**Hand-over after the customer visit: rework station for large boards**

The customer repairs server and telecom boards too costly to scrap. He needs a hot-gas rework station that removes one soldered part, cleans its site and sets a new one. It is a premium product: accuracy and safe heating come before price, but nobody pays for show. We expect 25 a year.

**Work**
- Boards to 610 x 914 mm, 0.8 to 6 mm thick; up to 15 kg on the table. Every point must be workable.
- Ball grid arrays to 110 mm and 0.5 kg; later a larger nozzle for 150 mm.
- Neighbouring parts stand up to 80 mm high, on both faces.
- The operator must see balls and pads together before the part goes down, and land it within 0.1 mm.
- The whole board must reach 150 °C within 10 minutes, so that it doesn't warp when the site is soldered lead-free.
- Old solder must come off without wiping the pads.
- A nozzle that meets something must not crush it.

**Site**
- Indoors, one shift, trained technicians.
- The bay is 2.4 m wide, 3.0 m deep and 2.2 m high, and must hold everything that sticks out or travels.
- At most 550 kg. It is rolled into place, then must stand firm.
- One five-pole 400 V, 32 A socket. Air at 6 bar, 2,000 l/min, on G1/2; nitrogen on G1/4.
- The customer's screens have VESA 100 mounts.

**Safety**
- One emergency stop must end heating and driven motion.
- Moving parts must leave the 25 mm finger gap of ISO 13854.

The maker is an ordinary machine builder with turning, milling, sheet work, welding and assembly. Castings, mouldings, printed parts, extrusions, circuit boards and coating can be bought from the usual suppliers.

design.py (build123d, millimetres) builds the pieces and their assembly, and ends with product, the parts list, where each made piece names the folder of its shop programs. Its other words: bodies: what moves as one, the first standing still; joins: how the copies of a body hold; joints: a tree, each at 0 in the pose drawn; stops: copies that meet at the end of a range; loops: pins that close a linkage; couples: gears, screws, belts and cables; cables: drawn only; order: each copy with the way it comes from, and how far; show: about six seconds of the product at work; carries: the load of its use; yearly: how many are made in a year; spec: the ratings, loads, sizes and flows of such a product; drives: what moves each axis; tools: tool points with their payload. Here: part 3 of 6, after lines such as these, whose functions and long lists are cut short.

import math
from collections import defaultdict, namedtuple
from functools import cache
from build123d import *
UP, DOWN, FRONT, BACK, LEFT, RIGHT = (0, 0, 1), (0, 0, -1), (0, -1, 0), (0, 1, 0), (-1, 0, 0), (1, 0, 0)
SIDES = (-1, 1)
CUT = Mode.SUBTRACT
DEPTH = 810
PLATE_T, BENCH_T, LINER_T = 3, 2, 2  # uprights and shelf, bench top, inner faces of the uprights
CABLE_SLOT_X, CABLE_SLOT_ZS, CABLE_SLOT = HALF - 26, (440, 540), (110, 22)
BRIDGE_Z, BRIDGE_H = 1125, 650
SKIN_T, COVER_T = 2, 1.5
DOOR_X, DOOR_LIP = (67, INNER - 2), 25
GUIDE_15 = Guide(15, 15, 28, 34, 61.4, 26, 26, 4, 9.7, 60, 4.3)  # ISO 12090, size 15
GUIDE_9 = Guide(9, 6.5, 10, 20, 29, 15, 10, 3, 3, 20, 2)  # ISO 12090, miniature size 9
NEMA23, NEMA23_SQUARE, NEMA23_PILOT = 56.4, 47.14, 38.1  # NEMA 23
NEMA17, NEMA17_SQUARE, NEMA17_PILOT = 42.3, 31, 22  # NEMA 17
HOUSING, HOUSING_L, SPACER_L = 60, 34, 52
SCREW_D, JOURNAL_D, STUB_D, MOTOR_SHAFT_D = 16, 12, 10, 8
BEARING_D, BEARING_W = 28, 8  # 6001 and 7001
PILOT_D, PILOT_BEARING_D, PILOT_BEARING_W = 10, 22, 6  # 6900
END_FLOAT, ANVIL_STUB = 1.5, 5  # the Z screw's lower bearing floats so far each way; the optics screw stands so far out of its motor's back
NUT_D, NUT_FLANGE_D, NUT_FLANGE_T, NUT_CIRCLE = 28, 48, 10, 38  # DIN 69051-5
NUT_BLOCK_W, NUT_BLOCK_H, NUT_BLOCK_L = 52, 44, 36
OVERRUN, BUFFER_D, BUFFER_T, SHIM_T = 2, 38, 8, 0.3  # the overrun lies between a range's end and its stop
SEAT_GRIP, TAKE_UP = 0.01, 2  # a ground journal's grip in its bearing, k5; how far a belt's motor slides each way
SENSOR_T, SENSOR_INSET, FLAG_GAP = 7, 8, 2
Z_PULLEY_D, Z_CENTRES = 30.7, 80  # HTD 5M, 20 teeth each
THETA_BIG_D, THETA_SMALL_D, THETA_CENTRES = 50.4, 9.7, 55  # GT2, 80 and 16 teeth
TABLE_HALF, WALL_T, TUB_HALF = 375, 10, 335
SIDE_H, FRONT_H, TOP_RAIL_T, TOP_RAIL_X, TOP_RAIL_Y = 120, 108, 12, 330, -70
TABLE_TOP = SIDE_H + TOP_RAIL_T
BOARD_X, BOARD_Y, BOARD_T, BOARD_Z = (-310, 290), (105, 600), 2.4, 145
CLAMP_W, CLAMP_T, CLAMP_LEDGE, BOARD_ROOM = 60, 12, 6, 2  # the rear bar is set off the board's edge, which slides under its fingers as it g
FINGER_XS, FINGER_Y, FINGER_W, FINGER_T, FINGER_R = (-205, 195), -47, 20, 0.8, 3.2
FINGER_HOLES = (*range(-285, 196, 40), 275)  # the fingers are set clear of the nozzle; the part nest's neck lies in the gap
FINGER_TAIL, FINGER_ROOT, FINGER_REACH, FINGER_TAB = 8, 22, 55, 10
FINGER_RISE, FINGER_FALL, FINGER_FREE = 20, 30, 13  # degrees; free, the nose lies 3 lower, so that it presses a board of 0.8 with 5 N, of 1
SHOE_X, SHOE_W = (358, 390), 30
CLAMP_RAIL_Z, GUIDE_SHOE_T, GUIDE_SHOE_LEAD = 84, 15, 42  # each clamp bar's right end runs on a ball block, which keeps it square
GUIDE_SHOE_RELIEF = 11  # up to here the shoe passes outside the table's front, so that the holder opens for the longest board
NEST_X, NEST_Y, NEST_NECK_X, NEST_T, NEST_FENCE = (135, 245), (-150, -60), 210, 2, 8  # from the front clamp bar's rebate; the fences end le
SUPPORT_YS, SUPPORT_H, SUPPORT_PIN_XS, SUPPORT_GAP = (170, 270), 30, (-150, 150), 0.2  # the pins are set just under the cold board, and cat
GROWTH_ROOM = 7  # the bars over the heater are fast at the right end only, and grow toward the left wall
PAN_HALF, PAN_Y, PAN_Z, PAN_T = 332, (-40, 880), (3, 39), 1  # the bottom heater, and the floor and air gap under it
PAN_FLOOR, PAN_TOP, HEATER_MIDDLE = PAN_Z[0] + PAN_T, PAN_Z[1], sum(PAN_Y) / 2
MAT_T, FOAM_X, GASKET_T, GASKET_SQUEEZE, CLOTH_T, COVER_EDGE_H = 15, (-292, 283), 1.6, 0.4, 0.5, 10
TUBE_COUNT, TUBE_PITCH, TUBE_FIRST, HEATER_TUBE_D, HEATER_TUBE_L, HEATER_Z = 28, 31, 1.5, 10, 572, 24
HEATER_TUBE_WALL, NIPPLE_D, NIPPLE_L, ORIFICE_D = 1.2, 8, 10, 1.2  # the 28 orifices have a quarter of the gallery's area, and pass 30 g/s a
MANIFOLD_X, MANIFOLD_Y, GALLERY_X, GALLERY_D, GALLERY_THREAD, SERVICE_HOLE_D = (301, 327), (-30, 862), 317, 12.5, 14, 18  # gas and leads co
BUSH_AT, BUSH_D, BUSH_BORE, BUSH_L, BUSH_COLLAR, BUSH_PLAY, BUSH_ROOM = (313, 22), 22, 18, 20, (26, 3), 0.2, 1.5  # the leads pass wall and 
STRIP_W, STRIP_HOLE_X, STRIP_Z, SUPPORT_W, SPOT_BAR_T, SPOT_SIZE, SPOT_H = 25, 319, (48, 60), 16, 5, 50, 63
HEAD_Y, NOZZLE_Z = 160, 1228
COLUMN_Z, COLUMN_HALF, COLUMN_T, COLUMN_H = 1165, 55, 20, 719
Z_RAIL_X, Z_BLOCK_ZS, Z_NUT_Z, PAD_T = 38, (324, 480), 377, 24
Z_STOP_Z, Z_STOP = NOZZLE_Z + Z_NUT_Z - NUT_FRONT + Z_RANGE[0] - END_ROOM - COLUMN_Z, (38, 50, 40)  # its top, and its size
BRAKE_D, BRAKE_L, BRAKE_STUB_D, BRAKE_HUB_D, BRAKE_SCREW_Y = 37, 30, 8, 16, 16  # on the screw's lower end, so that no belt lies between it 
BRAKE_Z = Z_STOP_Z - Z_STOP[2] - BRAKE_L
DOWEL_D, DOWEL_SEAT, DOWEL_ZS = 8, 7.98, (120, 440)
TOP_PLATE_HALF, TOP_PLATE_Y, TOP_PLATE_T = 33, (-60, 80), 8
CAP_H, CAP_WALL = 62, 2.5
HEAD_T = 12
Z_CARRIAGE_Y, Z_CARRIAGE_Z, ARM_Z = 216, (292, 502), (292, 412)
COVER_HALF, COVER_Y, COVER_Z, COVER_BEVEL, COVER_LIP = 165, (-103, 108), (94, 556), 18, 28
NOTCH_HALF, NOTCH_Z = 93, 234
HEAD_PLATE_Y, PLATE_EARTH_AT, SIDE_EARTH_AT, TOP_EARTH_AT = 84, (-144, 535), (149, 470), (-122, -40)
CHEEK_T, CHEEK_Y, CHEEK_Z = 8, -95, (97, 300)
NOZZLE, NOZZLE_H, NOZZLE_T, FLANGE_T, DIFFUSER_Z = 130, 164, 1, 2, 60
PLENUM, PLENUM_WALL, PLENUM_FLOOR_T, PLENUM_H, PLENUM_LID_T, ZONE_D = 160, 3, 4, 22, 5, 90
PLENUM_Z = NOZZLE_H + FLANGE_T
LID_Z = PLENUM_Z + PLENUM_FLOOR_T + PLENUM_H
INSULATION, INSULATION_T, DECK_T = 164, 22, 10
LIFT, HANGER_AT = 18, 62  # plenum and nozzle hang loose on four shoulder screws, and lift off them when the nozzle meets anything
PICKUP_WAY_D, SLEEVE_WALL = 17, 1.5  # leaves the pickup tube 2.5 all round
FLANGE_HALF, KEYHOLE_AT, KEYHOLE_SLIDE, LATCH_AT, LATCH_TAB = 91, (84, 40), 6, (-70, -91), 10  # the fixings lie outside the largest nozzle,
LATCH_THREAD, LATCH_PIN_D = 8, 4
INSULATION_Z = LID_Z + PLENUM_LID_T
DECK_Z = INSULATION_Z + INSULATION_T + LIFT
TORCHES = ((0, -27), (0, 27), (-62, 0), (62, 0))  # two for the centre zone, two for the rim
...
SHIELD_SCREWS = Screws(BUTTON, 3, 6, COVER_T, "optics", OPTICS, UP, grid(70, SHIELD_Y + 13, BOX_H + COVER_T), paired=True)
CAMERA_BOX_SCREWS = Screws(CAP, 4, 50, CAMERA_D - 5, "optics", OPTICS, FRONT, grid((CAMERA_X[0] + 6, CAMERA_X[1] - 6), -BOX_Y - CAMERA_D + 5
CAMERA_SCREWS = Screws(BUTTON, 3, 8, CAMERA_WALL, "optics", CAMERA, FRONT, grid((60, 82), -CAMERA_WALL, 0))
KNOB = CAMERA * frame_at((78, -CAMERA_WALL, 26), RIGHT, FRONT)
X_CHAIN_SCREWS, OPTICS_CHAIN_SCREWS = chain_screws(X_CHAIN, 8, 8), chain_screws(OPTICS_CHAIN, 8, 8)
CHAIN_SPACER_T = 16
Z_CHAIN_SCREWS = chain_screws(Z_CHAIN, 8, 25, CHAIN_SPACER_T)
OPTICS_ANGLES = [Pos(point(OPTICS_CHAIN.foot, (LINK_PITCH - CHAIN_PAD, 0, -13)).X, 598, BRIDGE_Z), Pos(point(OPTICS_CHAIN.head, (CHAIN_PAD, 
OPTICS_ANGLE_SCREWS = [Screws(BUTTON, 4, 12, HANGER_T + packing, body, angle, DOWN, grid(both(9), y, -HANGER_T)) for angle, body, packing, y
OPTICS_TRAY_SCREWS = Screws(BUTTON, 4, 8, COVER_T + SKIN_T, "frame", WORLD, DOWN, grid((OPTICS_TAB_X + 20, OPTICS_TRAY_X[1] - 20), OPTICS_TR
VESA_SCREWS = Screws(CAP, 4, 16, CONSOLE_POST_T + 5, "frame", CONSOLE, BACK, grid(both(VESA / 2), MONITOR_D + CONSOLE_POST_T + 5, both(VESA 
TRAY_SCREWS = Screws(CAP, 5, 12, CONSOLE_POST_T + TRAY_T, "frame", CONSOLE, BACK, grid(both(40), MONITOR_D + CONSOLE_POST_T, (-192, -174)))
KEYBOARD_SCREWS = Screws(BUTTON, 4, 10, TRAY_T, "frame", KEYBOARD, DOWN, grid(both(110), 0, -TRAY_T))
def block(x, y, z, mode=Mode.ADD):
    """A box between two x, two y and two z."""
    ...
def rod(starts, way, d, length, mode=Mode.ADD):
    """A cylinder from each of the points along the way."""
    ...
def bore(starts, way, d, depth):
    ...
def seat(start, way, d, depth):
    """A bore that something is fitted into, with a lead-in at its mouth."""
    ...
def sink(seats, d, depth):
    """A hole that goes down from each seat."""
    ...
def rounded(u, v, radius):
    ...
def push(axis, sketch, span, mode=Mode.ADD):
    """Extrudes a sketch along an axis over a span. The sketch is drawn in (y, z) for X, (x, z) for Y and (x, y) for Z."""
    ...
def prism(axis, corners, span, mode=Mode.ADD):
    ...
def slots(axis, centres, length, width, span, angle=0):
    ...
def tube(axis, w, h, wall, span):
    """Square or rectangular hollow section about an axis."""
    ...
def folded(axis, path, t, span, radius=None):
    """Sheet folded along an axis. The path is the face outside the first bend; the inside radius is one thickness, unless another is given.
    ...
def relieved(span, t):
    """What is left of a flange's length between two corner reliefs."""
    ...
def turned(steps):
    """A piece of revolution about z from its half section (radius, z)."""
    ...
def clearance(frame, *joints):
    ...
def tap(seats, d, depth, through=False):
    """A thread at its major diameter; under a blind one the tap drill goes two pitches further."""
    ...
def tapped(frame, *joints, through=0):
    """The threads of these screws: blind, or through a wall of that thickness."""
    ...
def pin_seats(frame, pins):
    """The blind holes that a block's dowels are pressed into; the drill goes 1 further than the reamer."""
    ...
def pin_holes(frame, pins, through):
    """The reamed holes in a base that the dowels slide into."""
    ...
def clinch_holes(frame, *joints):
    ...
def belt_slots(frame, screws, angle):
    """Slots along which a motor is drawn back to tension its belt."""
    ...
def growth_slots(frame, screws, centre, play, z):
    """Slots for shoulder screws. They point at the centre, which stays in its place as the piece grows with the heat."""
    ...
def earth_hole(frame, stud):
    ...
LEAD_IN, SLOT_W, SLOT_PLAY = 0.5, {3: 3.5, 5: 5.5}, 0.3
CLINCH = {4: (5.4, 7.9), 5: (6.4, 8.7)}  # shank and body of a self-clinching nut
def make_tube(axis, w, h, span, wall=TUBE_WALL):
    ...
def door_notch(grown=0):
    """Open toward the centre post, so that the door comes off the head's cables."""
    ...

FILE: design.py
def make_clamp_bar():
    """The board's edge lies in the rebate at y = 0."""
    seat = BOARD_Z - BOARD_T - TABLE_TOP
    with BuildPart() as bar:
        block(both(SHOE_X[1]), (CLAMP_LEDGE - CLAMP_W, CLAMP_LEDGE), (0, CLAMP_T))
        block(both(SHOE_X[1]), (0, CLAMP_LEDGE), (seat, CLAMP_T), CUT)
        clearance(CLAMP_BARS[0], SHOE_SCREWS)
        prism("Z", rounded((NEST_NECK_X - 1, NEST_X[1] + 1), (-CLAMP_W, 3 - CLAMP_W / 2), 4), (CLAMP_T - NEST_FENCE, CLAMP_T), CUT)  # for the part nest's neck
        tapped(CLAMP_BARS[0], LOCK_SCREWS, NEST_SCREWS, through=CLAMP_T)
        tap([Pos(x, FINGER_Y, CLAMP_T) for x in FINGER_HOLES], 5, CLAMP_T, through=True)
    return bar.part


def make_lock_shoe():
    """Hooks under the top rail; the lock screw above draws it up against the rail."""
    with BuildPart() as shoe:
        block(SHOE_X, both(SHOE_W / 2), (-TOP_RAIL_T - 9, 0))
        block((SHOE_X[0], TABLE_HALF + 0.5), both(SHOE_W / 2), (-TOP_RAIL_T - 0.1, 0), CUT)
        tapped(LOCK_SHOES[0], SHOE_SCREWS)
    return shoe.part


def make_guide_shoe():
    """Ties a clamp bar to its ball block. The shoulder of its relief meets the table's front before the block leaves its rail."""
    face, y, z = TUB_HALF + WALL_T + GUIDE_15.total, (-SHOE_W / 2, GUIDE_SHOE_LEAD + 20), (CLAMP_RAIL_Z - 20 - TABLE_TOP, 0)
    with BuildPart() as shoe:
        block((face, face + GUIDE_SHOE_T), y, z)
        block((face, TABLE_HALF + 0.5), y, (-TOP_RAIL_T - 1, 0), CUT)
        block((face, TABLE_HALF + 0.5), (y[0], GUIDE_SHOE_RELIEF), z, CUT)
        clearance(GUIDE_SHOES[0], CLAMP_BLOCK_SCREWS)
        tapped(GUIDE_SHOES[0], SHOE_SCREWS)
    return shoe.part


def make_board_finger():
    """After half a turn of its screw it swings aside, and its nose rides up on the bar."""
    rise, fall = (math.radians(angle) for angle in (FINGER_RISE, FINGER_FALL))
    nose = BOARD_Z - TABLE_TOP - CLAMP_T - (FINGER_R + FINGER_T) * (1 / math.cos(fall) - 1)
    crest = (nose + (FINGER_REACH - FINGER_ROOT) * math.tan(fall)) / (math.tan(rise) + math.tan(fall))
    path = [(-FINGER_TAIL, 0), (FINGER_ROOT, 0), (FINGER_ROOT + crest, crest * math.tan(rise)), (FINGER_REACH, nose), (FINGER_REACH + FINGER_TAB * math.cos(fall), nose + FINGER_TAB * math.sin(fall))]
    with BuildPart() as finger:
        folded("X", path, FINGER_T, both(FINGER_W / 2), FINGER_R)
        clearance(FINGERS[0], FINGER_SCREWS)
    return finger.part


def make_part_nest():
    """The old part is put down here, and the new one is picked from the corner of the two fences."""
    (left, right), (front, rear), relief = NEST_X, NEST_Y, 3 * NEST_T
    with BuildPart() as nest:
        folded("Y", [(left, NEST_FENCE), (left, 0), (right, 0)], NEST_T, (front, rear - relief))
        folded("X", [(rear, NEST_FENCE), (rear, 0), (front, 0)], NEST_T, (left + relief, NEST_NECK_X - NEST_T))
        prism("Z", [(NEST_NECK_X, front), (right, front), (right, -CLAMP_W / 2 + 2, 4), (NEST_NECK_X, -CLAMP_W / 2 + 2, 4)], (0, NEST_T))
        clearance(NEST, NEST_SCREWS)
    return nest.part


# ---------------------------------------------------------------- bottom and spot heater, all
def make_heater_pan():
    """Its slots, at the table's walls and at the ends of manifold and terminal bar, leave it room to grow with the heat."""
    low, high = PAN_Z
    with BuildPart() as pan:
        folded("Y", [(-PAN_HALF, high), (-PAN_HALF, low), (PAN_HALF, low), (PAN_HALF, high)], PAN_T, relieved(PAN_Y, PAN_T))
        folded("X", [(PAN_Y[0], high), (PAN_Y[0], low), (PAN_Y[1], low), (PAN_Y[1], high)], PAN_T, relieved(both(PAN_HALF), PAN_T))
        slots("X", [(y, PAN_SCREW_Z) for y in PAN_SCREW_YS], 10, CLEAR[4], both(PAN_HALF))
        slots("Z", [(x, y) for x in HEATER_SCREW_XS for y in HEATER_SCREW_YS[::6]], 10, SHOULDERS[4].d + SLOT_PLAY, (low, PAN_FLOOR), 90)
        clearance(TABLE, MANIFOLD_SCREWS)
        bore((-GALLERY_X, PAN_Y[1], HEATER_Z), FRONT, SERVICE_HOLE_D, PAN_T)
        bore((BUSH_AT[0], PAN_Y[1], BUSH_AT[1]), FRONT, BUSH_D + 2 * BUSH_ROOM, PAN_T)
    return pan.part


def make_gas_manifold():
    with BuildPart() as manifold:
        block((-MANIFOLD_X[1], -MANIFOLD_X[0]), MANIFOLD_Y, (PAN_FLOOR, PAN_TOP))
        bore((-GALLERY_X, MANIFOLD_Y[0], HEATER_Z), BACK, GALLERY_D, MANIFOLD_Y[1] - MANIFOLD_Y[0])
        for y, way in zip(MANIFOLD_Y, (BACK, FRONT)):
            bore((-GALLERY_X, y, HEATER_Z), way, GALLERY_THREAD, 13)
        bore([(TABLE.inverse() * place).position for place in HEATER_TUBES], LEFT, 6, GALLERY_X - MANIFOLD_X[0])
        tapped(TABLE, MANIFOLD_SCREWS, MANIFOLD_END_SCREWS, HEATER_COVER_SCREWS)
    return manifold.part


def make_heater_tube():
    """With the cover off, one tube is pulled off its nipple and lifted out alone, and its element is drawn out of it."""
    with BuildPart() as heater_tube:
        rod((0, 0, 0), RIGHT, HEATER_TUBE_D, HEATER_TUBE_L)
        bore((0, 0, 0), RIGHT, HEATER_TUBE_D - 2 * HEATER_TUBE_WALL, HEATER_TUBE_L)
        for x, way in ((0, RIGHT), (HEATER_TUBE_L, LEFT)):
            bore((x, 0, 0), way, NIPPLE_D, NIPPLE_L + 3)
        bore(grid(range(65, HEATER_TUBE_L, 150), -HEATER_TUBE_D, 0), BACK, 2, 2 * HEATER_TUBE_D)
    return heater_tube.part


HEATER_SHEET = (both(PAN_HALF - 3), (PAN_Y[0] + 3, PAN_Y[1] - 3))


def heater_sheet_slots(z):
    """The slots that cover, cloth and gasket share."""
    growth_slots(TABLE, HEATER_COVER_SCREWS, (0, HEATER_MIDDLE), 2, z)


def make_heater_cover():
    """Its turned-up ends keep it flat on the gasket between the two rows of screws."""
    (across, (front, rear)), z, top = HEATER_SHEET, (HEATER_COVER_Z, HEATER_COVER_Z + PAN_T), HEATER_COVER_Z + COVER_EDGE_H
    with BuildPart() as cover:
        folded("X", [(front, top), (front, z[0]), (rear, z[0]), (rear, top)], PAN_T, across)
        heater_sheet_slots(z)
        for x in ((-280, -6), (6, 280)):
            for y in range(-15, 800, 291):
                prism("Z", rounded(x, (y, y + 279), 10), z, CUT)
    return cover.part


def make_support_strip():
    half = (STRIP_Z[1] - STRIP_Z[0]) / 2
    with BuildPart() as strip:
        block((TUB_HALF - STRIP_W, TUB_HALF), (STRIP_HOLES[0] - 20, STRIP_HOLES[-1] + 20), both(half))
        clearance(STRIPS[1], STRIP_SCREWS)
        bore(grid(STRIP_HOLE_X, STRIP_HOLES, -half), UP, 5, 2 * half)
    return strip.part


def make_support_bar():
    """Its pins are set between the parts on a board's underside, and keep the hot board flat."""
    with BuildPart() as bar:
        block((GROWTH_ROOM - TUB_HALF, TUB_HALF - 1), both(SUPPORT_W / 2), (0, SUPPORT_H))
        clearance(SUPPORTS[0], SUPPORT_SCREWS)
        tap([Pos(x, 0, SUPPORT_H) for x in range(-250, 251, 50)], 5, 10)
    return bar.part


def make_spot_bar():
    """Its slots let the spot heater be set under any site, from above and without a tool."""
    z = (-SPOT_BAR_T, 0)
    right, left = ([(end - 24, -20, 5), (end - 24, -38, 3), (end, -38, 3), (end, 38, 3), (end - 24, 38, 3), (end - 24, 20, 5)] for end in (TUB_HALF - 1, TUB_HALF - GROWTH_ROOM))
    with BuildPart() as bar:
        prism("Z", right + [(-x, -y, r) for x, y, r in left], z)
        slots("Z", [(0, 0)], 610, CLEAR[5], z)
        slots("Z", [(STRIP_HOLE_X, 0)], 56, CLEAR[5], z, 90)
    return bar.part


def make_spot_base():
    with BuildPart() as base:
        prism("Z", rounded(both(SPOT_SIZE), both(SPOT_SIZE / 2 + 5), 5), (0, SPOT_BAR_T))
        clearance(SPOT, SPOT_SCREWS)
    return base.part


def make_nut_strip():
    with BuildPart() as strip:
        block(both(44), both(6), (-2 * SPOT_BAR_T, -SPOT_BAR_T))
        tapped(SPOT, SPOT_SCREWS, through=SPOT_BAR_T)
    return strip.part


def make_spot_plenum():
    with BuildPart() as plenum:
        tube("Z", SPOT_SIZE, SPOT_SIZE, 5, (SPOT_BAR_T, SPOT_H))
        tap([SPOT.inverse() * SPOT_TORCH], TORCH_THREAD, 5, through=True)
    return plenum.part


def make_spot_grille():
    with BuildPart() as grille:
        prism("Z", rounded(both(SPOT_SIZE / 2), both(SPOT_SIZE / 2), 7.5), (SPOT_H, SPOT_H + FLANGE_T))
        bore(grid(range(-15, 16, 10), range(-15, 16, 10), SPOT_H), UP, 6, FLANGE_T)
    return grille.part


# ---------------------------------------------------------------- column
def make_column_plate():
    with BuildPart() as plate:
        block(both(COLUMN_HALF), (0, COLUMN_T), (0, COLUMN_H))
        clearance(COLUMN, COLUMN_SCREWS)
        tapped(COLUMN, Z_RAIL_SCREWS, HOUSING_SCREWS[2], TOP_PLATE_SCREWS, Z_STOP_SCREWS, SENSOR_SCREWS[4], SENSOR_SCREWS[9])
        bore(grid(0, 0, DOWEL_ZS), BACK, DOWEL_D, COLUMN_T)
        pin_holes(COLUMN, PINS[2] + PINS[5], COLUMN_T)
    return plate.part


def make_top_plate():
    """Presses the outer rings of the Z screw's bearings and carries the motor."""
    frame = COLUMN * Pos(0, 0, COLUMN_H)
    with BuildPart() as plate:
        block(both(TOP_PLATE_HALF), TOP_PLATE_Y, (0, TOP_PLATE_T))
        bore((0, -HOUSING / 2, 0), UP, 24, TOP_PLATE_T)
        seat((0, Z_CENTRES - HOUSING / 2, 0), UP, math.ceil(NEMA23_PILOT) + 2 * TAKE_UP, TOP_PLATE_T)
        clearance(frame, TOP_PLATE_SCREWS)
        belt_slots(frame, Z_MOTOR_SCREWS, 90)
        tapped(frame, CAP_SCREWS)
    return plate.part


def make_z_stop():
    """Carries the buffer that keeps the nut on its screw, the screw's floating lower bearing and the brake."""
    (width, depth, height), top = Z_STOP, (0, -HOUSING / 2, Z_STOP_Z)
    with BuildPart() as stop:
        block(both(width / 2), (-depth, 0), (Z_STOP_Z - height, Z_STOP_Z))
        seat(top, DOWN, PILOT_BEARING_D, PILOT_BEARING_W + 2 * END_FLOAT)
        bore(top, DOWN, BRAKE_STUB_D + 2, height)
        clearance(COLUMN, Z_STOP_SCREWS)
        tapped(COLUMN, BRAKE_SCREWS)
        pin_seats(COLUMN, PINS[5])
    return stop.part


def make_belt_cap():
    with BuildPart() as cap:
        prism("Z", rounded(both(TOP_PLATE_HALF + CAP_WALL), (TOP_PLATE_Y[0] - CAP_WALL, TOP_PLATE_Y[1] + CAP_WALL), 2), (0, CAP_H))
        fillet(cap.edges().group_by(Axis.Z)[-1], 1.5)
        block(both(TOP_PLATE_HALF), (TOP_PLATE_Y[0] - 0.3, TOP_PLATE_Y[1] + 0.3), (0, CAP_H - CAP_WALL), CUT)
        clearance(COLUMN * Pos(0, 0, COLUMN_H), CAP_SCREWS)
    return cap.part


def make_chain_plate():
    """Its lower edge is the head's upper stop."""
    frame = COLUMN * Pos(0, -HOUSING, COLUMN_H)
    half = [(40, -151, 4), (40, -130, 4), (HOUSING / 2, -117, 4), (HOUSING / 2, -7, 4)]
    with BuildPart() as plate:
        prism("Y", half + [(-x, z, r) for x, z, r in half[::-1]], (-HANGER_T, 0))
        clearance(frame, CHAIN_PLATE_SCREWS)
        tapped(frame, Z_CHAIN_SCREWS[0], through=HANGER_T)
    return plate.part


# ---------------------------------------------------------------- head
Z_PADS = [guide_block * Pos(0, 0, GUIDE_15.total) for guide_block in Z_BLOCKS]


def make_block_pad():
    with BuildPart() as pad:
        block(both(22), both(GUIDE_15.block_w / 2), (0, PAD_T))
        clearance(Z_PADS[0], Z_BLOCK_SCREWS)
    return pad.part


def make_z_carriage():
    with BuildPart() as plate:
        block(both(COLUMN_HALF), (Z_CARRIAGE_Y, Z_CARRIAGE_Y + HEAD_T), Z_CARRIAGE_Z)
        clearance(HEAD, Z_BLOCK_SCREWS, Z_NUT_SCREWS)
        tapped(HEAD, ARM_REAR_SCREWS)
    return plate.part


def make_head_arm():
    frame = HEAD * Pos(ARM_X, 0, 0)
    with BuildPart() as arm:
        block(both(HEAD_T / 2), (HEAD_PLATE_Y + HEAD_T, Z_CARRIAGE_Y + HEAD_T + 4), ARM_Z)
        clearance(frame, ARM_REAR_SCREWS)
        tapped(frame, ARM_FRONT_SCREWS)
    return arm.part


def make_head_plate():
    half, top, y = COVER_HALF - COVER_T, COVER_Z[1] - COVER_T, (HEAD_PLATE_Y, HEAD_PLATE_Y + HEAD_T)
    with BuildPart() as plate:
        block(both(half), y, (CHEEK_Z[0], top))
        clearance(HEAD, ARM_FRONT_SCREWS, CHEEK_SCREWS, LEAD_SHELF_SCREWS)
        tapped(HEAD, PICKUP_RAIL_SCREWS, PICKUP_STOP_SCREWS, CYLINDER_SCREWS, HEAD_TERMINAL_SCREWS, HEAD_EARTH_SCREW, SENSOR_SCREWS[7], HEIGHT_SENSOR_SCREWS, Z_CHAIN_SCREWS[1], through=HEAD_T)
        bore((HEIGHT_LEAD_AT[0], y[0], HEIGHT_LEAD_AT[1]), BACK, 12, HEAD_T)
        tapped(HEAD, COVER_SIDE_SCREWS, COVER_TOP_SCREWS)
    return plate.part


def make_chain_spacer():
    z = Z_CHAIN.head.position.Z - CHAIN_PAD - NOZZLE_Z
    with BuildPart() as spacer:
        block(both(38), (HEAD_PLATE_Y - CHAIN_SPACER_T, HEAD_PLATE_Y), (z - 8, z + 8))
        clearance(HEAD, Z_CHAIN_SCREWS[1])
    return spacer.part


CHEEKS = [HEAD * Pos(side * (NOTCH_HALF + CHEEK_T / 2), 0, 0) for side in SIDES]


def make_heater_cheek():
    with BuildPart() as cheek:
        prism("X", [(CHEEK_Y, CHEEK_Z[0], 4), (HEAD_PLATE_Y, CHEEK_Z[0]), (HEAD_PLATE_Y, CHEEK_Z[1]), (40, CHEEK_Z[1], 10), (CHEEK_Y, DECK_Z + 20, 6)], both(CHEEK_T / 2))
        clearance(CHEEKS[1], DECK_SCREWS)
        tapped(CHEEKS[1], CHEEK_SCREWS)
        bore(grid(-CHEEK_T / 2, both(HANGER_AT), TOUCH_Z), RIGHT, TOUCH_D, CHEEK_T)
    return cheek.part


def make_heater_deck():
    with BuildPart() as deck:
        block(both(NOTCH_HALF), (-88, HEAD_PLATE_Y), (DECK_Z, DECK_Z + DECK_T))
        bore([(x, y, DECK_Z) for x, y in TORCHES], UP, 25, DECK_T)
        bore((0, 0, DECK_Z), UP, PICKUP_WAY_D, DECK_T)
        growth_slots(HEAD, PLENUM_SCREWS, (0, 0), 1, (DECK_Z, DECK_Z + DECK_T))
        tapped(HEAD, DECK_SCREWS)
    return deck.part

def nozzle_plate(z):
    """The outline that the plenum's floor and the nozzle's flange share, with a tab for the latch."""
    (x, y), half = LATCH_AT, PLENUM / 2
    corners = [(-FLANGE_HALF, y - LATCH_TAB), (x + LATCH_TAB, y - LATCH_TAB), (x + LATCH_TAB, -half), (FLANGE_HALF, -half), (FLANGE_HALF, half), (-FLANGE_HALF, half)]
    prism("Z", [(*corner, 4) for corner in corners], z)


def make_plenum_lid():
    with BuildPart() as lid:
        prism("Z", rounded(both(PLENUM / 2), both(PLENUM / 2), 1.5 * PLENUM_WALL), (LID_Z, INSULATION_Z))
        bore([(x, y, LID_Z) for x, y in TORCHES], UP, TORCH_THREAD, PLENUM_LID_T)
        bore((0, 0, LID_Z), UP, PICKUP_WAY_D, PLENUM_LID_T)
        tapped(HEAD, PLENUM_SCREWS, through=PLENUM_LID_T)
    return lid.part


def make_plenum_wall():
    return make_tube("Z", PLENUM, PLENUM, (0, PLENUM_H), PLENUM_WALL)


def make_zone_ring():
    """Parts the centre zone's gas from the rim's."""
    with BuildPart() as ring:
        rod((0, 0, 0), UP, ZONE_D, PLENUM_H)
        bore((0, 0, 0), UP, ZONE_D - 4, PLENUM_H)
    return ring.part


def make_centre_sleeve():
    """Leads the pickup tube through the plenum, and keeps the gas from rising along it."""
    with BuildPart() as sleeve:
        rod((0, 0, 0), UP, PICKUP_WAY_D + 2 * SLEEVE_WALL, PLENUM_H)
        bore((0, 0, 0), UP, PICKUP_WAY_D, PLENUM_H)
    return sleeve.part


def make_plenum_floor():
    with BuildPart() as floor:
        nozzle_plate((PLENUM_Z, PLENUM_Z + PLENUM_FLOOR_T))
        with Locations((0, 0, PLENUM_Z)):
            with PolarLocations(28, 8), Locations((0, 0, PLENUM_FLOOR_T / 2)):
                Cylinder(5, PLENUM_FLOOR_T, mode=CUT)
            with PolarLocations(56, 16), Locations((0, 0, PLENUM_FLOOR_T / 2)):
                Cylinder(5, PLENUM_FLOOR_T, mode=CUT)
        bore((0, 0, PLENUM_Z), UP, PICKUP_WAY_D, PLENUM_FLOOR_T)
        bore((*LATCH_AT, PLENUM_Z), UP, LATCH_THREAD, PLENUM_FLOOR_T)
        tapped(HEAD, NOZZLE_SCREWS, through=PLENUM_FLOOR_T)
    return floor.part


def make_nozzle_flange():
    """Is lifted over the heads of four shoulder screws and pushed back along its keyholes, until the latch drops in"""
    inside, z, width = both(NOZZLE / 2 - NOZZLE_T), (NOZZLE_H, PLENUM_Z), SHOULDERS[4].d + SLOT_PLAY
    keyholes = grid(*map(both, KEYHOLE_AT), NOZZLE_H)
    with BuildPart() as flange:
        nozzle_plate(z)
        prism("Z", rounded(inside, inside, NOZZLE_T), z, CUT)
        bore([(x, y + KEYHOLE_SLIDE, low) for x, y, low in keyholes], UP, HEADS[SHOULDER][4][0] + 1, FLANGE_T)
        slots("Z", [(x, y + KEYHOLE_SLIDE / 2) for x, y, _ in keyholes], KEYHOLE_SLIDE + width, width, z, 90)
        bore((*LATCH_AT, NOZZLE_H), UP, LATCH_PIN_D + SLOT_PLAY, FLANGE_T)
    return flange.part


def make_nozzle_half():
    half = NOZZLE / 2
    with BuildPart() as shell:
        folded("Z", [(-half, 0), (-half, -half), (half, -half), (half, 0)], NOZZLE_T, (0, NOZZLE_H))
    return shell.part


def make_nozzle_baffle():
    inside = both(NOZZLE / 2 - NOZZLE_T)
    with BuildPart() as baffle:
        prism("Z", rounded(inside, inside, 4), (0, NOZZLE_T))
        bore([p for p in grid(range(-48, 49, 24), range(-48, 49, 24), 0) if p != (0, 0, 0)], UP, 10, NOZZLE_T)
        bore((0, 0, 0), UP, 26, NOZZLE_T)
    return baffle.part


def make_head_side(side):
    (front, rear), (low, high), lip = (COVER_Y[0] + COVER_T, COVER_Y[1]), (COVER_Z[0], COVER_Z[1] - COVER_T), COVER_Z[1] - COVER_BEVEL - 4
    edge = front + 3 * COVER_T
    with BuildPart() as wall:
        folded("Z", [(side * (COVER_HALF - COVER_LIP), front), (side * COVER_HALF, front), (side * COVER_HALF, rear)], COVER_T, (low, lip))
        prism("X", [(edge, lip), (rear, lip), (rear, high), (edge + 13, high), (edge, high - 13)], (side * (COVER_HALF - COVER_T), side * COVER_HALF))
        clearance(HEAD, COVER_SIDE_SCREWS)
        clinch_holes(HEAD, COVER_FRONT_SCREWS)
        earth_hole(HEAD, COVER_EARTHS[4 + SIDES.index(side)])
    return wall.part


def make_left_head_side():
    return make_head_side(-1)


def make_right_head_side():
    return make_head_side(1)


def make_head_front():
    (front, rear), (low, high) = COVER_Y, COVER_Z
    with BuildPart() as cover:
        folded("X", [(front, low), (front, high - COVER_BEVEL), (front + COVER_BEVEL, high), (rear, high)], COVER_T, both(COVER_HALF))
        prism("Y", rounded(both(NOTCH_HALF), (low - 20, NOTCH_Z), 6), (front, front + COVER_T), CUT)
        fillet(cover.edges().filter_by(Axis.Y).group_by(Axis.Z)[0], 8)
        prism("Z", rounded(both(34), (12, rear + 20), 8), (high - COVER_T, high), CUT)  # for the chain
        clearance(HEAD, COVER_FRONT_SCREWS, COVER_TOP_SCREWS)
        earth_hole(HEAD, COVER_EARTHS[6])
    return cover.part


# ---------------------------------------------------------------- pickup and scavenger, all
def make_pickup_plate():
    with BuildPart() as plate:
        block(both(SPINDLE_BLOCK_HALF), (PICKUP_PLATE_Y, HEAD_PLATE_Y - GUIDE_9.total), (0, PICKUP_PLATE_H))
        clearance(PICKUP, PICKUP_BLOCK_SCREWS)
        tapped(PICKUP, SPINDLE_BLOCK_SCREWS, through=8)
    return plate.part


PRELOAD_GAP, PRELOAD_T = 0.5, 0.8  # a wave washer under the upper outer ring takes the play out of both bearings; it is drawn 0.3 into its seat
UPPER_BEARING_Z, BEARING_SPACER_D = SPINDLE_BLOCK_H - SHIM_T - BEARING_W, 16


def make_spindle_block():
    with BuildPart() as body:
        block(both(SPINDLE_BLOCK_HALF), (-SPINDLE_BLOCK_HALF, PICKUP_PLATE_Y), (0, SPINDLE_BLOCK_H))
        bore((0, 0, 0), UP, 23, SPINDLE_BLOCK_H)
        seat((0, 0, 0), UP, BEARING_D, BEARING_W)
        seat((0, 0, SPINDLE_BLOCK_H), DOWN, BEARING_D, SHIM_T + BEARING_W + PRELOAD_GAP)
        clearance(PICKUP, SPINDLE_BLOCK_SCREWS)
        tapped(PICKUP, THETA_PLATE_SCREWS, CELL_SCREWS)
    return body.part


SPINDLE_TOP, SPINDLE_FLAT, ABUTMENT_D, TUBE_SOCKET, SPINDLE_BORE, PORT_THREAD, PORT_DEPTH = 63, (46, 55), 17, 30, 4.2, 5, 8
TUBE_SEAL_Z, TUBE_SEAL_D, SEAL_GROOVE_W, CUP_THREAD, CUP_THREAD_L, SUCTION_CUP_L = -11, 14.4, 2, 10, 11, 22


def make_spindle():
    """Vacuum comes down its bore from the fitting on top; an O-ring seals the tube above the two set screws."""
    with BuildPart() as spindle:
        rod((0, 0, -COLLAR_L), UP, COLLAR_D, COLLAR_L - 1)
        rod((0, 0, -1), UP, ABUTMENT_D, 1)
        rod((0, 0, 0), UP, JOURNAL_D, SPINDLE_TOP)
        chamfer(spindle.edges().group_by(Axis.Z)[-1], LEAD_IN)
        bore((0, 0, -COLLAR_L), UP, PICKUP_TUBE_D, TUBE_SOCKET)
        bore((0, 0, TUBE_SEAL_Z - SEAL_GROOVE_W / 2), UP, TUBE_SEAL_D, SEAL_GROOVE_W)
        bore((0, 0, -COLLAR_L), UP, SPINDLE_BORE, COLLAR_L + SPINDLE_TOP)
        bore((0, 0, SPINDLE_TOP), DOWN, PORT_THREAD, PORT_DEPTH)
        block(both(JOURNAL_D), (-JOURNAL_D, 0.5 - JOURNAL_D / 2), SPINDLE_FLAT, CUT)
        tap(SPINDLE_SCREWS.seats(PICKUP), 4, COLLAR_D / 2 - 2, through=True)
    return spindle.part


def make_bearing_spacer():
    """The end washer clamps pulley, shim, inner rings and this sleeve against the spindle's abutment."""
    with BuildPart() as spacer:
        rod((0, 0, BEARING_W), UP, BEARING_SPACER_D, UPPER_BEARING_Z - BEARING_W)
        bore((0, 0, BEARING_W), UP, BEARING_SPACER_D - 2 * SLEEVE_WALL, UPPER_BEARING_Z - BEARING_W)
    return spacer.part


def make_pickup_tube():
    """Its chamfer leads it through the O-ring; the suction cup screws into its lower end."""
    with BuildPart() as pipe:
        rod((0, 0, 0), DOWN, PICKUP_TUBE_D, PICKUP_TUBE_L)
        chamfer(pipe.edges().group_by(Axis.Z)[-1], 2 * LEAD_IN)
        bore((0, 0, 0), DOWN, PICKUP_TUBE_D - 2 * PICKUP_TUBE_WALL, PICKUP_TUBE_L)
        tap([Pos(0, 0, -PICKUP_TUBE_L) * Rot(180, 0, 0)], CUP_THREAD, CUP_THREAD_L)
    return pipe.part


def make_rotation_plate():
    left, half = -THETA_CENTRES - 24, SPINDLE_BLOCK_HALF
    with BuildPart() as plate:
        prism("Z", [(left, -half, 4), (17, -half, 4), (17, 62, 4), (-half, 62, 4), (-half, half, 6), (left, half, 4)], (SPINDLE_BLOCK_H, CELL_Z))
        bore((0, 0, SPINDLE_BLOCK_H), UP, 23, THETA_PLATE_T)
        seat((-THETA_CENTRES, 0, SPINDLE_BLOCK_H), UP, NEMA17_PILOT + 2 * TAKE_UP, THETA_PLATE_T)
        belt_slots(PICKUP, THETA_MOTOR_SCREWS, 0)
        clearance(PICKUP, THETA_PLATE_SCREWS, CELL_SCREWS)
        tapped(PICKUP, SENSOR_SCREWS[8], through=THETA_PLATE_T)
    return plate.part


def make_nut_plate():
    """Joins the lead nut to the free end of the load cell."""
    with BuildPart() as plate:
        block(both(14), (-12, CELL_Y - LEAD_AT[1] + 7), (0, NUT_PLATE_T))
        seat((0, 0, 0), UP, 10.3, NUT_PLATE_T)
        clearance(LEAD_NUT, NUT_PLATE_SCREWS)
        tapped(LEAD_NUT, LEAD_NUT_SCREWS, through=NUT_PLATE_T)
    return plate.part


def make_motor_shelf():
    with BuildPart() as shelf:
        block(both(22), (LEAD_AT[1] - HEAD_PLATE_Y, 23), (0, LEAD_SHELF_T))
        seat((0, 0, 0), UP, NEMA17_PILOT + 0.1, LEAD_SHELF_T)
        clearance(LEAD_MOTOR, LEAD_MOTOR_SCREWS)
        tapped(LEAD_MOTOR, LEAD_SHELF_SCREWS)
    return shelf.part


TIP_Z, GAS_SLEEVE_Z, TIP_WALL, TIP_PLAY = (-118, 34), (-115, 8), 1, 0.1  # the tip parks 100 above the nozzle's mouth, and works 100 below it
TIP_HEATER_D, TIP_HEATER_L, TIP_HEATER_THREAD, TIP_HEATER_NOSE = 16, 80, 12, 6
CUP_SPIGOT, CUP_D, CUP_L, CUP_BORE, CUP_FLOOR, CUP_INLET, SPIGOT_PLAY = 10, 30, 40, 23, 4, 6, 0.06
FILTER_THREAD, FILTER_L = 24, 8
SOLDER_CUP, TIP_HEATER = (SCAVENGER_FOOT * frame_at((0, -SCAVENGER_BAR / 2, z), RIGHT, FRONT) for z in (CUP_Z, GAS_Z))


def make_scavenger_body():
    """Hot gas comes in at its front and flows down between sleeve and tip: it melts the solder, and keeps it molten on its way up the tip into the cup."""
    half = SCAVENGER_BAR / 2
    with BuildPart() as body:
        block(both(half), both(half), (0, SCAVENGER_L))
        bore((0, 0, 0), UP, GAS_SLEEVE_D + TIP_PLAY, GAS_SLEEVE_Z[1])
        bore((0, 0, 0), UP, GAS_SLEEVE_D - 2 * TIP_WALL, GAS_Z + 7)
        bore((0, 0, 0), UP, TIP_D + TIP_PLAY, TIP_Z[1])
        bore((0, 0, 0), UP, TIP_D - 2 * TIP_WALL + TIP_PLAY, CUP_Z)
        seat((0, -half, CUP_Z), BACK, CUP_SPIGOT_D, half + 4)
        bore((0, -half, GAS_Z), BACK, TIP_HEATER_THREAD, TIP_HEATER_NOSE + 2)
        bore((0, -half, GAS_Z), BACK, TIP_HEATER_THREAD - FINE[TIP_HEATER_THREAD], TIP_HEATER_NOSE + 4)
        for screws in TIP_SCREWS:
            _, y, z = screws.seats(SCAVENGER_FOOT)[0].position
            bore((half, y, z), LEFT, screws.d, half)
        clearance(SCAVENGER_FOOT, SCAVENGER_SCREWS)
    return body.part


def make_scavenger_tube(d, z):
    with BuildPart() as pipe:
        rod((0, 0, z[0]), UP, d, z[1] - z[0])
        bore((0, 0, z[0]), UP, d - 2 * TIP_WALL, z[1] - z[0])
    return pipe.part


def make_scavenger_tip():
    return make_scavenger_tube(TIP_D, TIP_Z)


def make_gas_sleeve():
    return make_scavenger_tube(GAS_SLEEVE_D, GAS_SLEEVE_Z)


def make_solder_cup():
    inlet, spigot, inside, outside = (d / 2 for d in (CUP_INLET, CUP_SPIGOT_D - SPIGOT_PLAY, CUP_BORE, CUP_D))
    with BuildPart() as cup:
        turned([(inlet, -CUP_SPIGOT), (spigot, -CUP_SPIGOT), (spigot, 0), (outside, 0), (outside, CUP_L), (inside, CUP_L), (inside, CUP_FLOOR), (inlet, CUP_FLOOR)])
        bore((0, 0, CUP_L), DOWN, FILTER_THREAD, FILTER_L + 2)
    return cup.part


# ---------------------------------------------------------------- optics
def make_lead_bracket():
    """Its bore centres the motor at one end of the screw and holds a 6900 bearing at the other."""
    with BuildPart() as bracket:
        block(both(32), both(-OPTICS_SCREW_Z), (0, LEAD_BRACKET_T))
        seat((0, 0, 0), UP, NEMA17_PILOT, LEAD_BRACKET_T)
        clearance(LEAD_BRACKETS[1], LEAD_BRACKET_SCREWS, OPTICS_MOTOR_SCREWS)
    return bracket.part


def make_optics_nut_block():
    with BuildPart() as nut_block:
        block((-18, OPTICS_NUT_HALF), (-19, -OPTICS_SCREW_Z - SENSOR_T - FLAG_GAP), (0, OPTICS_NUT_L))
        seat((0, 0, 0), UP, 18, 20)
        bore((0, 0, 0), UP, 11, OPTICS_NUT_L)
        clearance(OPTICS_NUT, OPTICS_NUT_BLOCK_SCREWS)
        tapped(OPTICS_NUT, OPTICS_NUT_SCREWS)
    return nut_block.part


def make_optics_arm():
    """The end that carries the box is milled square to the face on the blocks."""
    z = (OPTICS_ARM_Z - OPTICS_ARM_T, OPTICS_ARM_Z)
    with BuildPart() as arm:
        block(both(OPTICS_ARM_HALF), (BOX_Y, OPTICS_ARM_END), z)
        prism("Z", rounded(both(60), (160, 300), 20), z, CUT)
        clearance(OPTICS, OPTICS_BLOCK_SCREWS)
        tapped(OPTICS, BOX_ARM_SCREWS, OPTICS_NUT_BLOCK_SCREWS, OPTICS_ANGLE_SCREWS[1])
    return arm.part


def make_chain_angle(k, reach):
    """Hangs one end of the optics chain."""
    drop = OPTICS_ANGLES[k].position.Z - OPTICS_CHAIN.frame.position.Z + 28
    with BuildPart() as angle:
        folded("X", [(0, -drop), (0, 0), (reach, 0)], HANGER_T, both(16))
        clearance(OPTICS_ANGLES[k], OPTICS_ANGLE_SCREWS[k])
        tapped(OPTICS_ANGLES[k], OPTICS_CHAIN_SCREWS[k], through=HANGER_T)
    return angle.part


def make_fixed_angle():
    return make_chain_angle(0, 34)


def make_moving_angle():
    return make_chain_angle(1, -34)


def make_optics_tray():
    """The optics chain slides on it, lying on its side. It hangs by a tab beyond the arm's travel."""
    floor, back, top = OPTICS_CHAIN.frame.position.Z - SMALL_LINK[0] / 2 - 1 - COVER_T, OPTICS_TRAY_Y[1], BRIDGE_Z - COVER_T
    with BuildPart() as tray:
        folded("X", [(OPTICS_TRAY_Y[0], floor), (back, floor), (back, top), (back + 28, top)], COVER_T, OPTICS_TRAY_X)
        block((OPTICS_TRAY_X[0], OPTICS_TAB_X), both(DEPTH), (floor + 30, BRIDGE_Z), CUT)
        clearance(WORLD, OPTICS_TRAY_SCREWS)
    return tray.part


BOX_SIDES = [OPTICS * Pos(side * (BOX_X - BOX_WALL / 2), 0, 0) for side in SIDES]
BOX_Z, BOX_INSIDE, BOX_CABLE_HOLES = (BOX_LID, BOX_H - BOX_LID), BOX_X - BOX_WALL, ((97, 100), (80, 76))


def make_box_side():
    with BuildPart() as side:
        block(both(BOX_WALL / 2), both(BOX_Y), BOX_Z)
        clearance(BOX_SIDES[1], BOX_SCREWS, BEARER_SCREWS)
        tapped(BOX_SIDES[1], *LID_SCREWS)
    return side.part


def make_box_rear():
    with BuildPart() as wall:
        block(both(BOX_INSIDE), (BOX_Y - BOX_WALL, BOX_Y), BOX_Z)
        bore((BOX_CABLE_HOLES[0][0], BOX_Y, BOX_CABLE_HOLES[0][1]), FRONT, 16, BOX_WALL)
        clearance(OPTICS, BOX_ARM_SCREWS, MIRROR_SCREWS)
        sink([OPTICS.inverse() * place for place in MIRROR_ADJUSTERS], ADJUSTER_D, BOX_WALL)
        tapped(OPTICS, BOX_SCREWS)
    return wall.part


def make_mirror_block():
    """Two sprung screws draw it against the tips of the three adjusters."""
    with BuildPart() as seat_block:
        block(both(50), (MIRROR_Y + MIRROR[2], BOX_Y - BOX_WALL - MIRROR_GAP), (BOX_H / 2 - 30, BOX_H / 2 + 30))
        tapped(OPTICS, MIRROR_SCREWS)
    return seat_block.part


def make_box_front():
    with BuildPart() as wall:
        block(both(BOX_INSIDE), (-BOX_Y, BOX_WALL - BOX_Y), BOX_Z)
        bore((0, -BOX_Y, BOX_H / 2), BACK, CAMERA_WINDOW_D, BOX_WALL)
        bore((BOX_CABLE_HOLES[1][0], -BOX_Y, BOX_CABLE_HOLES[1][1]), BACK, 16, BOX_WALL)
        tapped(OPTICS, CAMERA_BOX_SCREWS, through=BOX_WALL)
        tapped(OPTICS, BOX_SCREWS)
    return wall.part


def make_box_lid():
    z = (-BOX_LID, 0)
    with BuildPart() as lid:
        block(both(BOX_X), both(BOX_Y), z)
        prism("Z", rounded(both(WINDOW[0] / 2), both(WINDOW[1] / 2), 3), z, CUT)
        prism("Z", rounded(both(LAMP_X + 6), both(LAMP_HOLES / 2 - 7), 3), z, CUT)  # lets the lamps shine across to the middle of the part
        bore(grid(both(LAMP_X), both(LAMP_HOLES / 2), 0), DOWN, 4.2, BOX_LID)
        clearance(LIDS[0], LID_SCREWS[0])
        tapped(LIDS[0], SHIELD_SCREWS, through=BOX_LID)
    return lid.part


BEARER_W = 34
BEARERS = [SPLITTER_PLACE * Rot(0, 0, turn) for turn in (0, 180)]


def make_splitter_bearer():
    with BuildPart() as bearer:
        block((BOX_INSIDE - BEARER_W, BOX_INSIDE), both(75), (-11, -SPLITTER[2] / 2))
        bore((BOX_CABLE_HOLES[0][0], 0, 0), DOWN, 12, 11)
        tapped(SPLITTER_PLACE, BEARER_SCREWS)
    return bearer.part


def make_lamp_board():
    with BuildPart() as board:
        block(both(LAMP_W / 2), both(LAMP_L / 2), (0, LAMP_T))
        bore(grid(0, both(LAMP_HOLES / 2), 0), UP, 3.2, LAMP_T)
    return board.part


def make_camera_housing():
    front = -BOX_Y - CAMERA_D
    with BuildPart() as housing:
        block(CAMERA_X, (front, -BOX_Y), CAMERA_Z)
        prism("Y", rounded((CAMERA_X[0] + 12, CAMERA_X[1] - 12), (CAMERA_Z[0] + 5, CAMERA_Z[1] - 5), 8), (front + CAMERA_WALL, -BOX_Y), CUT)
        clearance(OPTICS, CAMERA_BOX_SCREWS, CAMERA_SCREWS)
        tap([OPTICS.inverse() * KNOB], 4, CAMERA_WALL, through=True)
    return housing.part


def make_light_shield():
    top = BOX_H + SHIELD_H
    with BuildPart() as shield:
        folded("X", [(SHIELD_Y, top), (SHIELD_Y, BOX_H), (SHIELD_Y + 22, BOX_H)], COVER_T, both(SHIELD_HALF))
        chamfer(shield.edges().filter_by(Axis.Y).group_by(Axis.Z)[-1], 16)
        clearance(OPTICS, SHIELD_SCREWS)
    return shield.part


# ---------------------------------------------------------------- console
def make_console_post():
    with BuildPart() as post:
        prism("Y", rounded(both(62), (TRAY_Z[0] + 10, 62), 8), (MONITOR_D, MONITOR_D + CONSOLE_POST_T))
        clearance(CONSOLE, VESA_SCREWS, TRAY_SCREWS)
    return post.part


def make_keyboard_tray():
    slope = math.radians(TRAY_SLOPE)
    tip = (MONITOR_D - TRAY_L * math.cos(slope), TRAY_Z[0] - TRAY_L * math.sin(slope))
    with BuildPart() as tray:
        folded("X", [(MONITOR_D, TRAY_Z[1]), (MONITOR_D, TRAY_Z[0]), tip], TRAY_T, TRAY_X)
        across = tray.edges().filter_by(lambda edge: abs(edge.length - TRAY_T) < 0.01 and edge.geom_type == GeomType.LINE)
        fillet(across.sort_by(Axis.Y)[:2], 30)
        for x, side in zip(TRAY_X, SIDES):
            prism("Y", [(x, TRAY_Z[1] - 36), (x, TRAY_Z[1]), (x - side * 70, TRAY_Z[1])], (MONITOR_D - TRAY_T, MONITOR_D), CUT)
        clearance(CONSOLE, TRAY_SCREWS, KEYBOARD_SCREWS)
    return tray.part


# ---------------------------------------------------------------- bought parts, modelled simply to their sizes
def thread(male, d, start, end, pitch=None):
    return {"male": male, "d": d, "pitch": pitch or PITCH[d], "from": [round(v, 3) for v in start], "to": [round(v, 3) for v in end]}


def nuts_for(frame, screws, count, depth):
    """The tapped holes that a bought part has for the first screws of a joint."""
    return [thread(False, screws.d, seat.position, point(seat, (0, 0, -depth))) for seat in screws.seats(frame, screws.grip)[:count]]


def thread_holes(threads):
    for hole in threads:
        if not hole["male"]:
            way = Vector(hole["to"]) - Vector(hole["from"])
            bore(tuple(hole["from"]), way, hole["d"], way.length)


HEADS = {CAP: {3: (5.5, 3), 4: (7, 4), 5: (8.5, 5), 6: (10, 6)}, BUTTON: {3: (5.7, 1.65), 4: (7.6, 2.2), 5: (9.5, 2.75), 6: (10.5, 3.3)}, THUMB: {5: (20, 11.5)}, SHOULDER: {4: (8.5, 2.4), 8: (16, 7)}}
KEYS = {CAP: {3: 2.5, 4: 3, 5: 4, 6: 5}, BUTTON: {3: 2, 4: 2.5, 5: 3, 6: 4}, GRUB: {3: 1.5, 4: 2, 6: 3}, SHOULDER: {4: 2.5, 8: 5}}


@cache
def make_screw(kind, d, length):
    shank, (across, high) = [(d / 2, 0), (d / 2, -length), (0, -length)], HEADS.get(kind, {}).get(d, (d, 0))
    if kind == SHOULDER:
        _, wide, play, threaded = SHOULDERS[d]
        shank = [(wide / 2, 0), (wide / 2, -length - play), (d / 2, -length - play), (d / 2, -length - play - threaded), (0, -length - play - threaded)]
    plain = [(0, high), (across / 2, high), (across / 2, 0)]
    head = {CAP: plain, SHOULDER: plain, GRUB: [(0, 0)],
            BUTTON: [(0, high), (0.26 * across, high), (0.45 * across, 0.4 * high), (across / 2, 0.15 * high), (across / 2, 0)],
            THUMB: [(0, high), (across / 2, high), (across / 2, high - d), (d, high - d), (d, 0)]}[kind]
    with BuildPart() as screw:
        turned(head + shank)
        if kind in KEYS:
            with BuildSketch(Plane.XY.offset(high)):
                RegularPolygon(KEYS[kind][d] / 2, 6, major_radius=False)
            extrude(amount=-0.55 * (high or d), mode=CUT)
    return screw.part


@cache
def make_ring(outside, inside, z):
    with BuildPart() as ring:
        rod((0, 0, z[0]), UP, outside, z[1] - z[0])
        if inside:
            bore((0, 0, z[0]), UP, inside, z[1] - z[0])
    return ring.part


def make_dowel(d, length):
    with BuildPart() as dowel:
        rod((0, 0, 0), UP, d, length)
        chamfer(dowel.edges().filter_by(GeomType.CIRCLE), d / 10)
    return dowel.part


@cache
def make_clinch_nut(d):
    shank, body = (size / 2 for size in CLINCH[d])
    with BuildPart() as nut:
        turned([(d / 2, -0.9), (shank, -0.9), (shank, 0), (body, 0), (body, 2), (d / 2, 2)])
    return nut.part


def make_grommet(hole, wall):
    """Its flange lies on z = 0, and its lip springs out behind the wall."""
    r = hole / 2
    with BuildPart() as grommet:
        turned([(r - 2.5, 2), (r + 3, 2), (r + 3, 0), (r, 0), (r, -wall), (r + 0.7, -wall), (r - 1, -wall - 2.5), (r - 2.5, -wall - 2.5)])
    return grommet.part


def grommet_steps(wall):
    """Flange, neck and lip: how far each stands out from the hole's edge, and where."""
    return (3, (0, 2)), (0, (-wall, 0)), (0.7, (-wall - 2, -wall))


@cache
def make_slot_grommet():
    length, width = CABLE_SLOT
    with BuildPart() as grommet:
        for grown, z in grommet_steps(PLATE_T):
            with BuildSketch() as layer:
                SlotOverall(length + 2 * grown, width + 2 * grown)
                SlotOverall(length - 5, width - 5, mode=CUT)
            push("Z", layer.sketch, z)
    return grommet.part


def make_edge_strip():
    with BuildPart() as strip:
        for grown, (low, high) in grommet_steps(COVER_T):
            prism("Y", door_notch(grown), (-low, -high))
        prism("Y", door_notch(-2.5), both(DOOR_LIP), CUT)
    return strip.part


@cache
def make_nut(height):
    """M5, with a locking insert if it is higher than 4.7."""
    with BuildPart() as nut:
        with BuildSketch():
            RegularPolygon(4, 6, major_radius=False)
        extrude(amount=4.7)
        rod((0, 0, 0), UP, 7.5, height)
        bore((0, 0, 0), UP, 5, height)
    return nut.part


def make_inner_ring(bore_d, outside, width):
    return make_ring(bore_d + 0.32 * (outside - bore_d), bore_d, (0, width))

def make_outer_ring(bore_d, outside, width):
    return make_ring(outside, bore_d + 0.32 * (outside - bore_d) + 0.6, (0, width))


def rail_section(guide, play=0):
    half, waist, top = guide.width / 2 + play, 0.42 * guide.width + play, guide.height
    right = [(half, 0), (half, 0.36 * top), (waist, 0.46 * top), (waist, 0.62 * top), (half, 0.72 * top), (half, top + play)]
    return right + [(-y, z) for y, z in right[::-1]]


@cache
def make_rail(guide, length):
    holes = grid(rail_holes(guide, length), 0, 0)
    with BuildPart() as rail:
        prism("X", rail_section(guide), (0, length))
        bore(holes, UP, CLEAR[guide.screw], guide.height)
        bore([(x, y, guide.seat) for x, y, _ in holes], UP, HEADS[CAP][guide.screw][0] + 0.5, guide.height)
    return rail.part


def block_threads(guide):
    return [thread(False, guide.screw, p, (*p[:2], guide.total - min(7, 0.4 * guide.total))) for p in grid(both(guide.along / 2), both(guide.across / 2), guide.total)]


@cache
def make_guide_block(guide):
    with BuildPart() as slider:
        block(both(0.36 * guide.block_l), both(guide.block_w / 2), (guide.gap, guide.total))
        block(both(guide.block_l / 2), both(guide.block_w / 2 - 0.5), (guide.gap, guide.total - 0.6))  # end caps with wipers
        prism("X", rail_section(guide, 0.03), both(guide.block_l), CUT)
        thread_holes(block_threads(guide))
    return slider.part


SCREW_ENDS = (-2 * BEARING_W - 2, -44, -63)  # the shoulder, the end of the lock nut's thread, the end of the stub
CIRCLIP_GROOVE = 11.5  # DIN 471, 12 x 1
LOCK_THREAD = [thread(True, JOURNAL_D, (0, 0, SCREW_ENDS[1]), (0, 0, -HOUSING_L), 1)]


def make_ball_screw(length, far_journal=True):
    shoulder, threaded, end = SCREW_ENDS
    with BuildPart() as screw:
        rod((0, 0, end), UP, STUB_D, threaded - end)
        rod((0, 0, threaded), UP, JOURNAL_D, shoulder - threaded)
        rod((0, 0, shoulder), UP, SCREW_D, length - shoulder + 22 * far_journal)
        if far_journal:
            rod((0, 0, length + 22), UP, JOURNAL_D + SEAT_GRIP, BEARING_W)
            rod((0, 0, length + 22 + BEARING_W), UP, CIRCLIP_GROOVE, 1.1)
            rod((0, 0, length + 23.1 + BEARING_W), UP, JOURNAL_D, 3)
        else:  # a journal for the lower bearing, and a stub with a flat for the brake
            stub_end = COLUMN_H - HOUSING_L - BRAKE_Z + 7
            rod((0, 0, length), UP, PILOT_D + 3, 1 + END_FLOAT)
            rod((0, 0, length + 1 + END_FLOAT), UP, PILOT_D + SEAT_GRIP, PILOT_BEARING_W)
            rod((0, 0, length), UP, BRAKE_STUB_D, stub_end - length)
            block((BRAKE_STUB_D / 2 - 0.5, BRAKE_STUB_D), both(BRAKE_STUB_D), (stub_end - 10, stub_end), CUT)
        block(both(STUB_D), (STUB_D / 2 - 0.5, STUB_D), (end, threaded - 1), CUT)
    return screw.part


def make_optics_screw():
    """It runs right through its motor; its rear end stands on the anvil as the end bearing is pressed on."""
    back, end = -OPTICS_MOTOR_L - ANVIL_STUB, OPTICS_SCREW_X[1] - OPTICS_SCREW_X[0] + LEAD_BRACKET_T
    with BuildPart() as screw:
        rod((0, 0, back), UP, PILOT_D, end - back)
        rod((0, 0, end), DOWN, PILOT_D + SEAT_GRIP, 9)
    return screw.part


def make_screw_brake():
    with BuildPart() as brake:
        rod((0, 0, 0), UP, BRAKE_D, BRAKE_L)
        bore((0, 0, 0), UP, BRAKE_HUB_D + 0.1, BRAKE_L)
        clearance(BRAKE, BRAKE_SCREWS)
    return brake.part


@cache
def make_circlip():
    with BuildPart() as clip:
        rod((0, 0, 0), UP, 15.4, 1)
        bore((0, 0, 0), UP, CIRCLIP_GROOVE, 1)
        block((0, 10), both(1), (0, 1), CUT)
    return clip.part


@cache
def make_ball_nut():
    with BuildPart() as nut:
        rod((0, 0, 0), DOWN, NUT_FLANGE_D, NUT_FLANGE_T)
        block(both(NUT_FLANGE_D), both(20), (-NUT_FLANGE_T, 0), Mode.INTERSECT)
        rod((0, 0, 0), UP, NUT_D - 0.03, NUT_BLOCK_L)
        bore((0, 0, -NUT_FLANGE_T), UP, SCREW_D + 0.06, NUT_FLANGE_T + NUT_BLOCK_L)
        bore(NUT_HOLES, UP, CLEAR[5], NUT_FLANGE_T)
    return nut.part


def set_screw_thread(frame, screws, shaft_d, outside):
    seat = screws.seats(frame)[0]
    above = outside / 2 - math.hypot(seat.position.X, seat.position.Y)
    return thread(False, screws.d, point(seat, (0, 0, above)), point(seat, (0, 0, above - (outside - shaft_d) / 2 - 1)))


COUPLING_THREADS = [set_screw_thread(DRIVES[0], screws, d, 25) for screws, d in zip(COUPLING_SCREWS[0], (STUB_D, MOTOR_SHAFT_D))]


BRAKE_HUB_THREADS = [set_screw_thread(BRAKE, BRAKE_HUB_SCREW, BRAKE_STUB_D, BRAKE_HUB_D)]


def make_brake_hub():
    with BuildPart() as hub:
        rod((0, 0, -8), UP, BRAKE_HUB_D, BRAKE_L)
        bore((0, 0, -8), UP, BRAKE_STUB_D, BRAKE_L)
        thread_holes(BRAKE_HUB_THREADS)
    return hub.part


@cache
def make_coupling():
    with BuildPart() as coupling:
        turned([(STUB_D / 2, -50), (12.5, -50), (12.5, -61), (11, -61), (11, -68), (12.5, -68), (12.5, -80), (MOTOR_SHAFT_D / 2, -80), (MOTOR_SHAFT_D / 2, -64), (STUB_D / 2, -64)])
        thread_holes(COUPLING_THREADS)
    return coupling.part


@cache
def make_stepper_23(length):
    """Face at z = 0; behind the stack comes the encoder's cap."""
    half, waist = NEMA23 / 2, 18.5
    corner = [(half, waist), (waist, waist, 4), (waist, half)]
    section = [(sx * x, sy * y, *r) for sx, sy in ((1, 1), (-1, 1), (-1, -1), (1, -1)) for x, y, *r in corner[::sx * sy]]
    with BuildPart() as motor:
        prism("Z", rounded(both(half), both(half), 4), (-5, 0))
        prism("Z", section, (-length, -5))
        rod((0, 0, 0), UP, NEMA23_PILOT, 1.6)
        prism("Z", rounded(both(18), both(24), 6), (-length - 14, -length))
        bore(square(NEMA23_SQUARE, -5), UP, 5.2, 5)
        bore((0, 0, -40), UP, MOTOR_SHAFT_D + 0.06, 42)
    return motor.part


@cache
def make_motor_shaft(d, inside, out, side):
    with BuildPart() as shaft:
        rod((0, 0, -inside), UP, d, inside + out)
        block(both(d), (side * (d / 2 - 0.5), side * d), (6, out), CUT)
    return shaft.part


NEMA17_THREADS = [thread(False, 3, p, (*p[:2], -5)) for p in square(NEMA17_SQUARE, 0)]


@cache
def make_stepper_17(length, shaft_d, shaft_depth=30):
    with BuildPart() as motor:
        block(both(NEMA17 / 2), both(NEMA17 / 2), (-length, 0))
        chamfer(motor.edges().filter_by(Axis.Z), 4)
        rod((0, 0, 0), UP, NEMA17_PILOT - 0.04, 2)
        bore((0, 0, -shaft_depth), UP, shaft_d + 0.06, shaft_depth + 2)
        thread_holes(NEMA17_THREADS)
    return motor.part
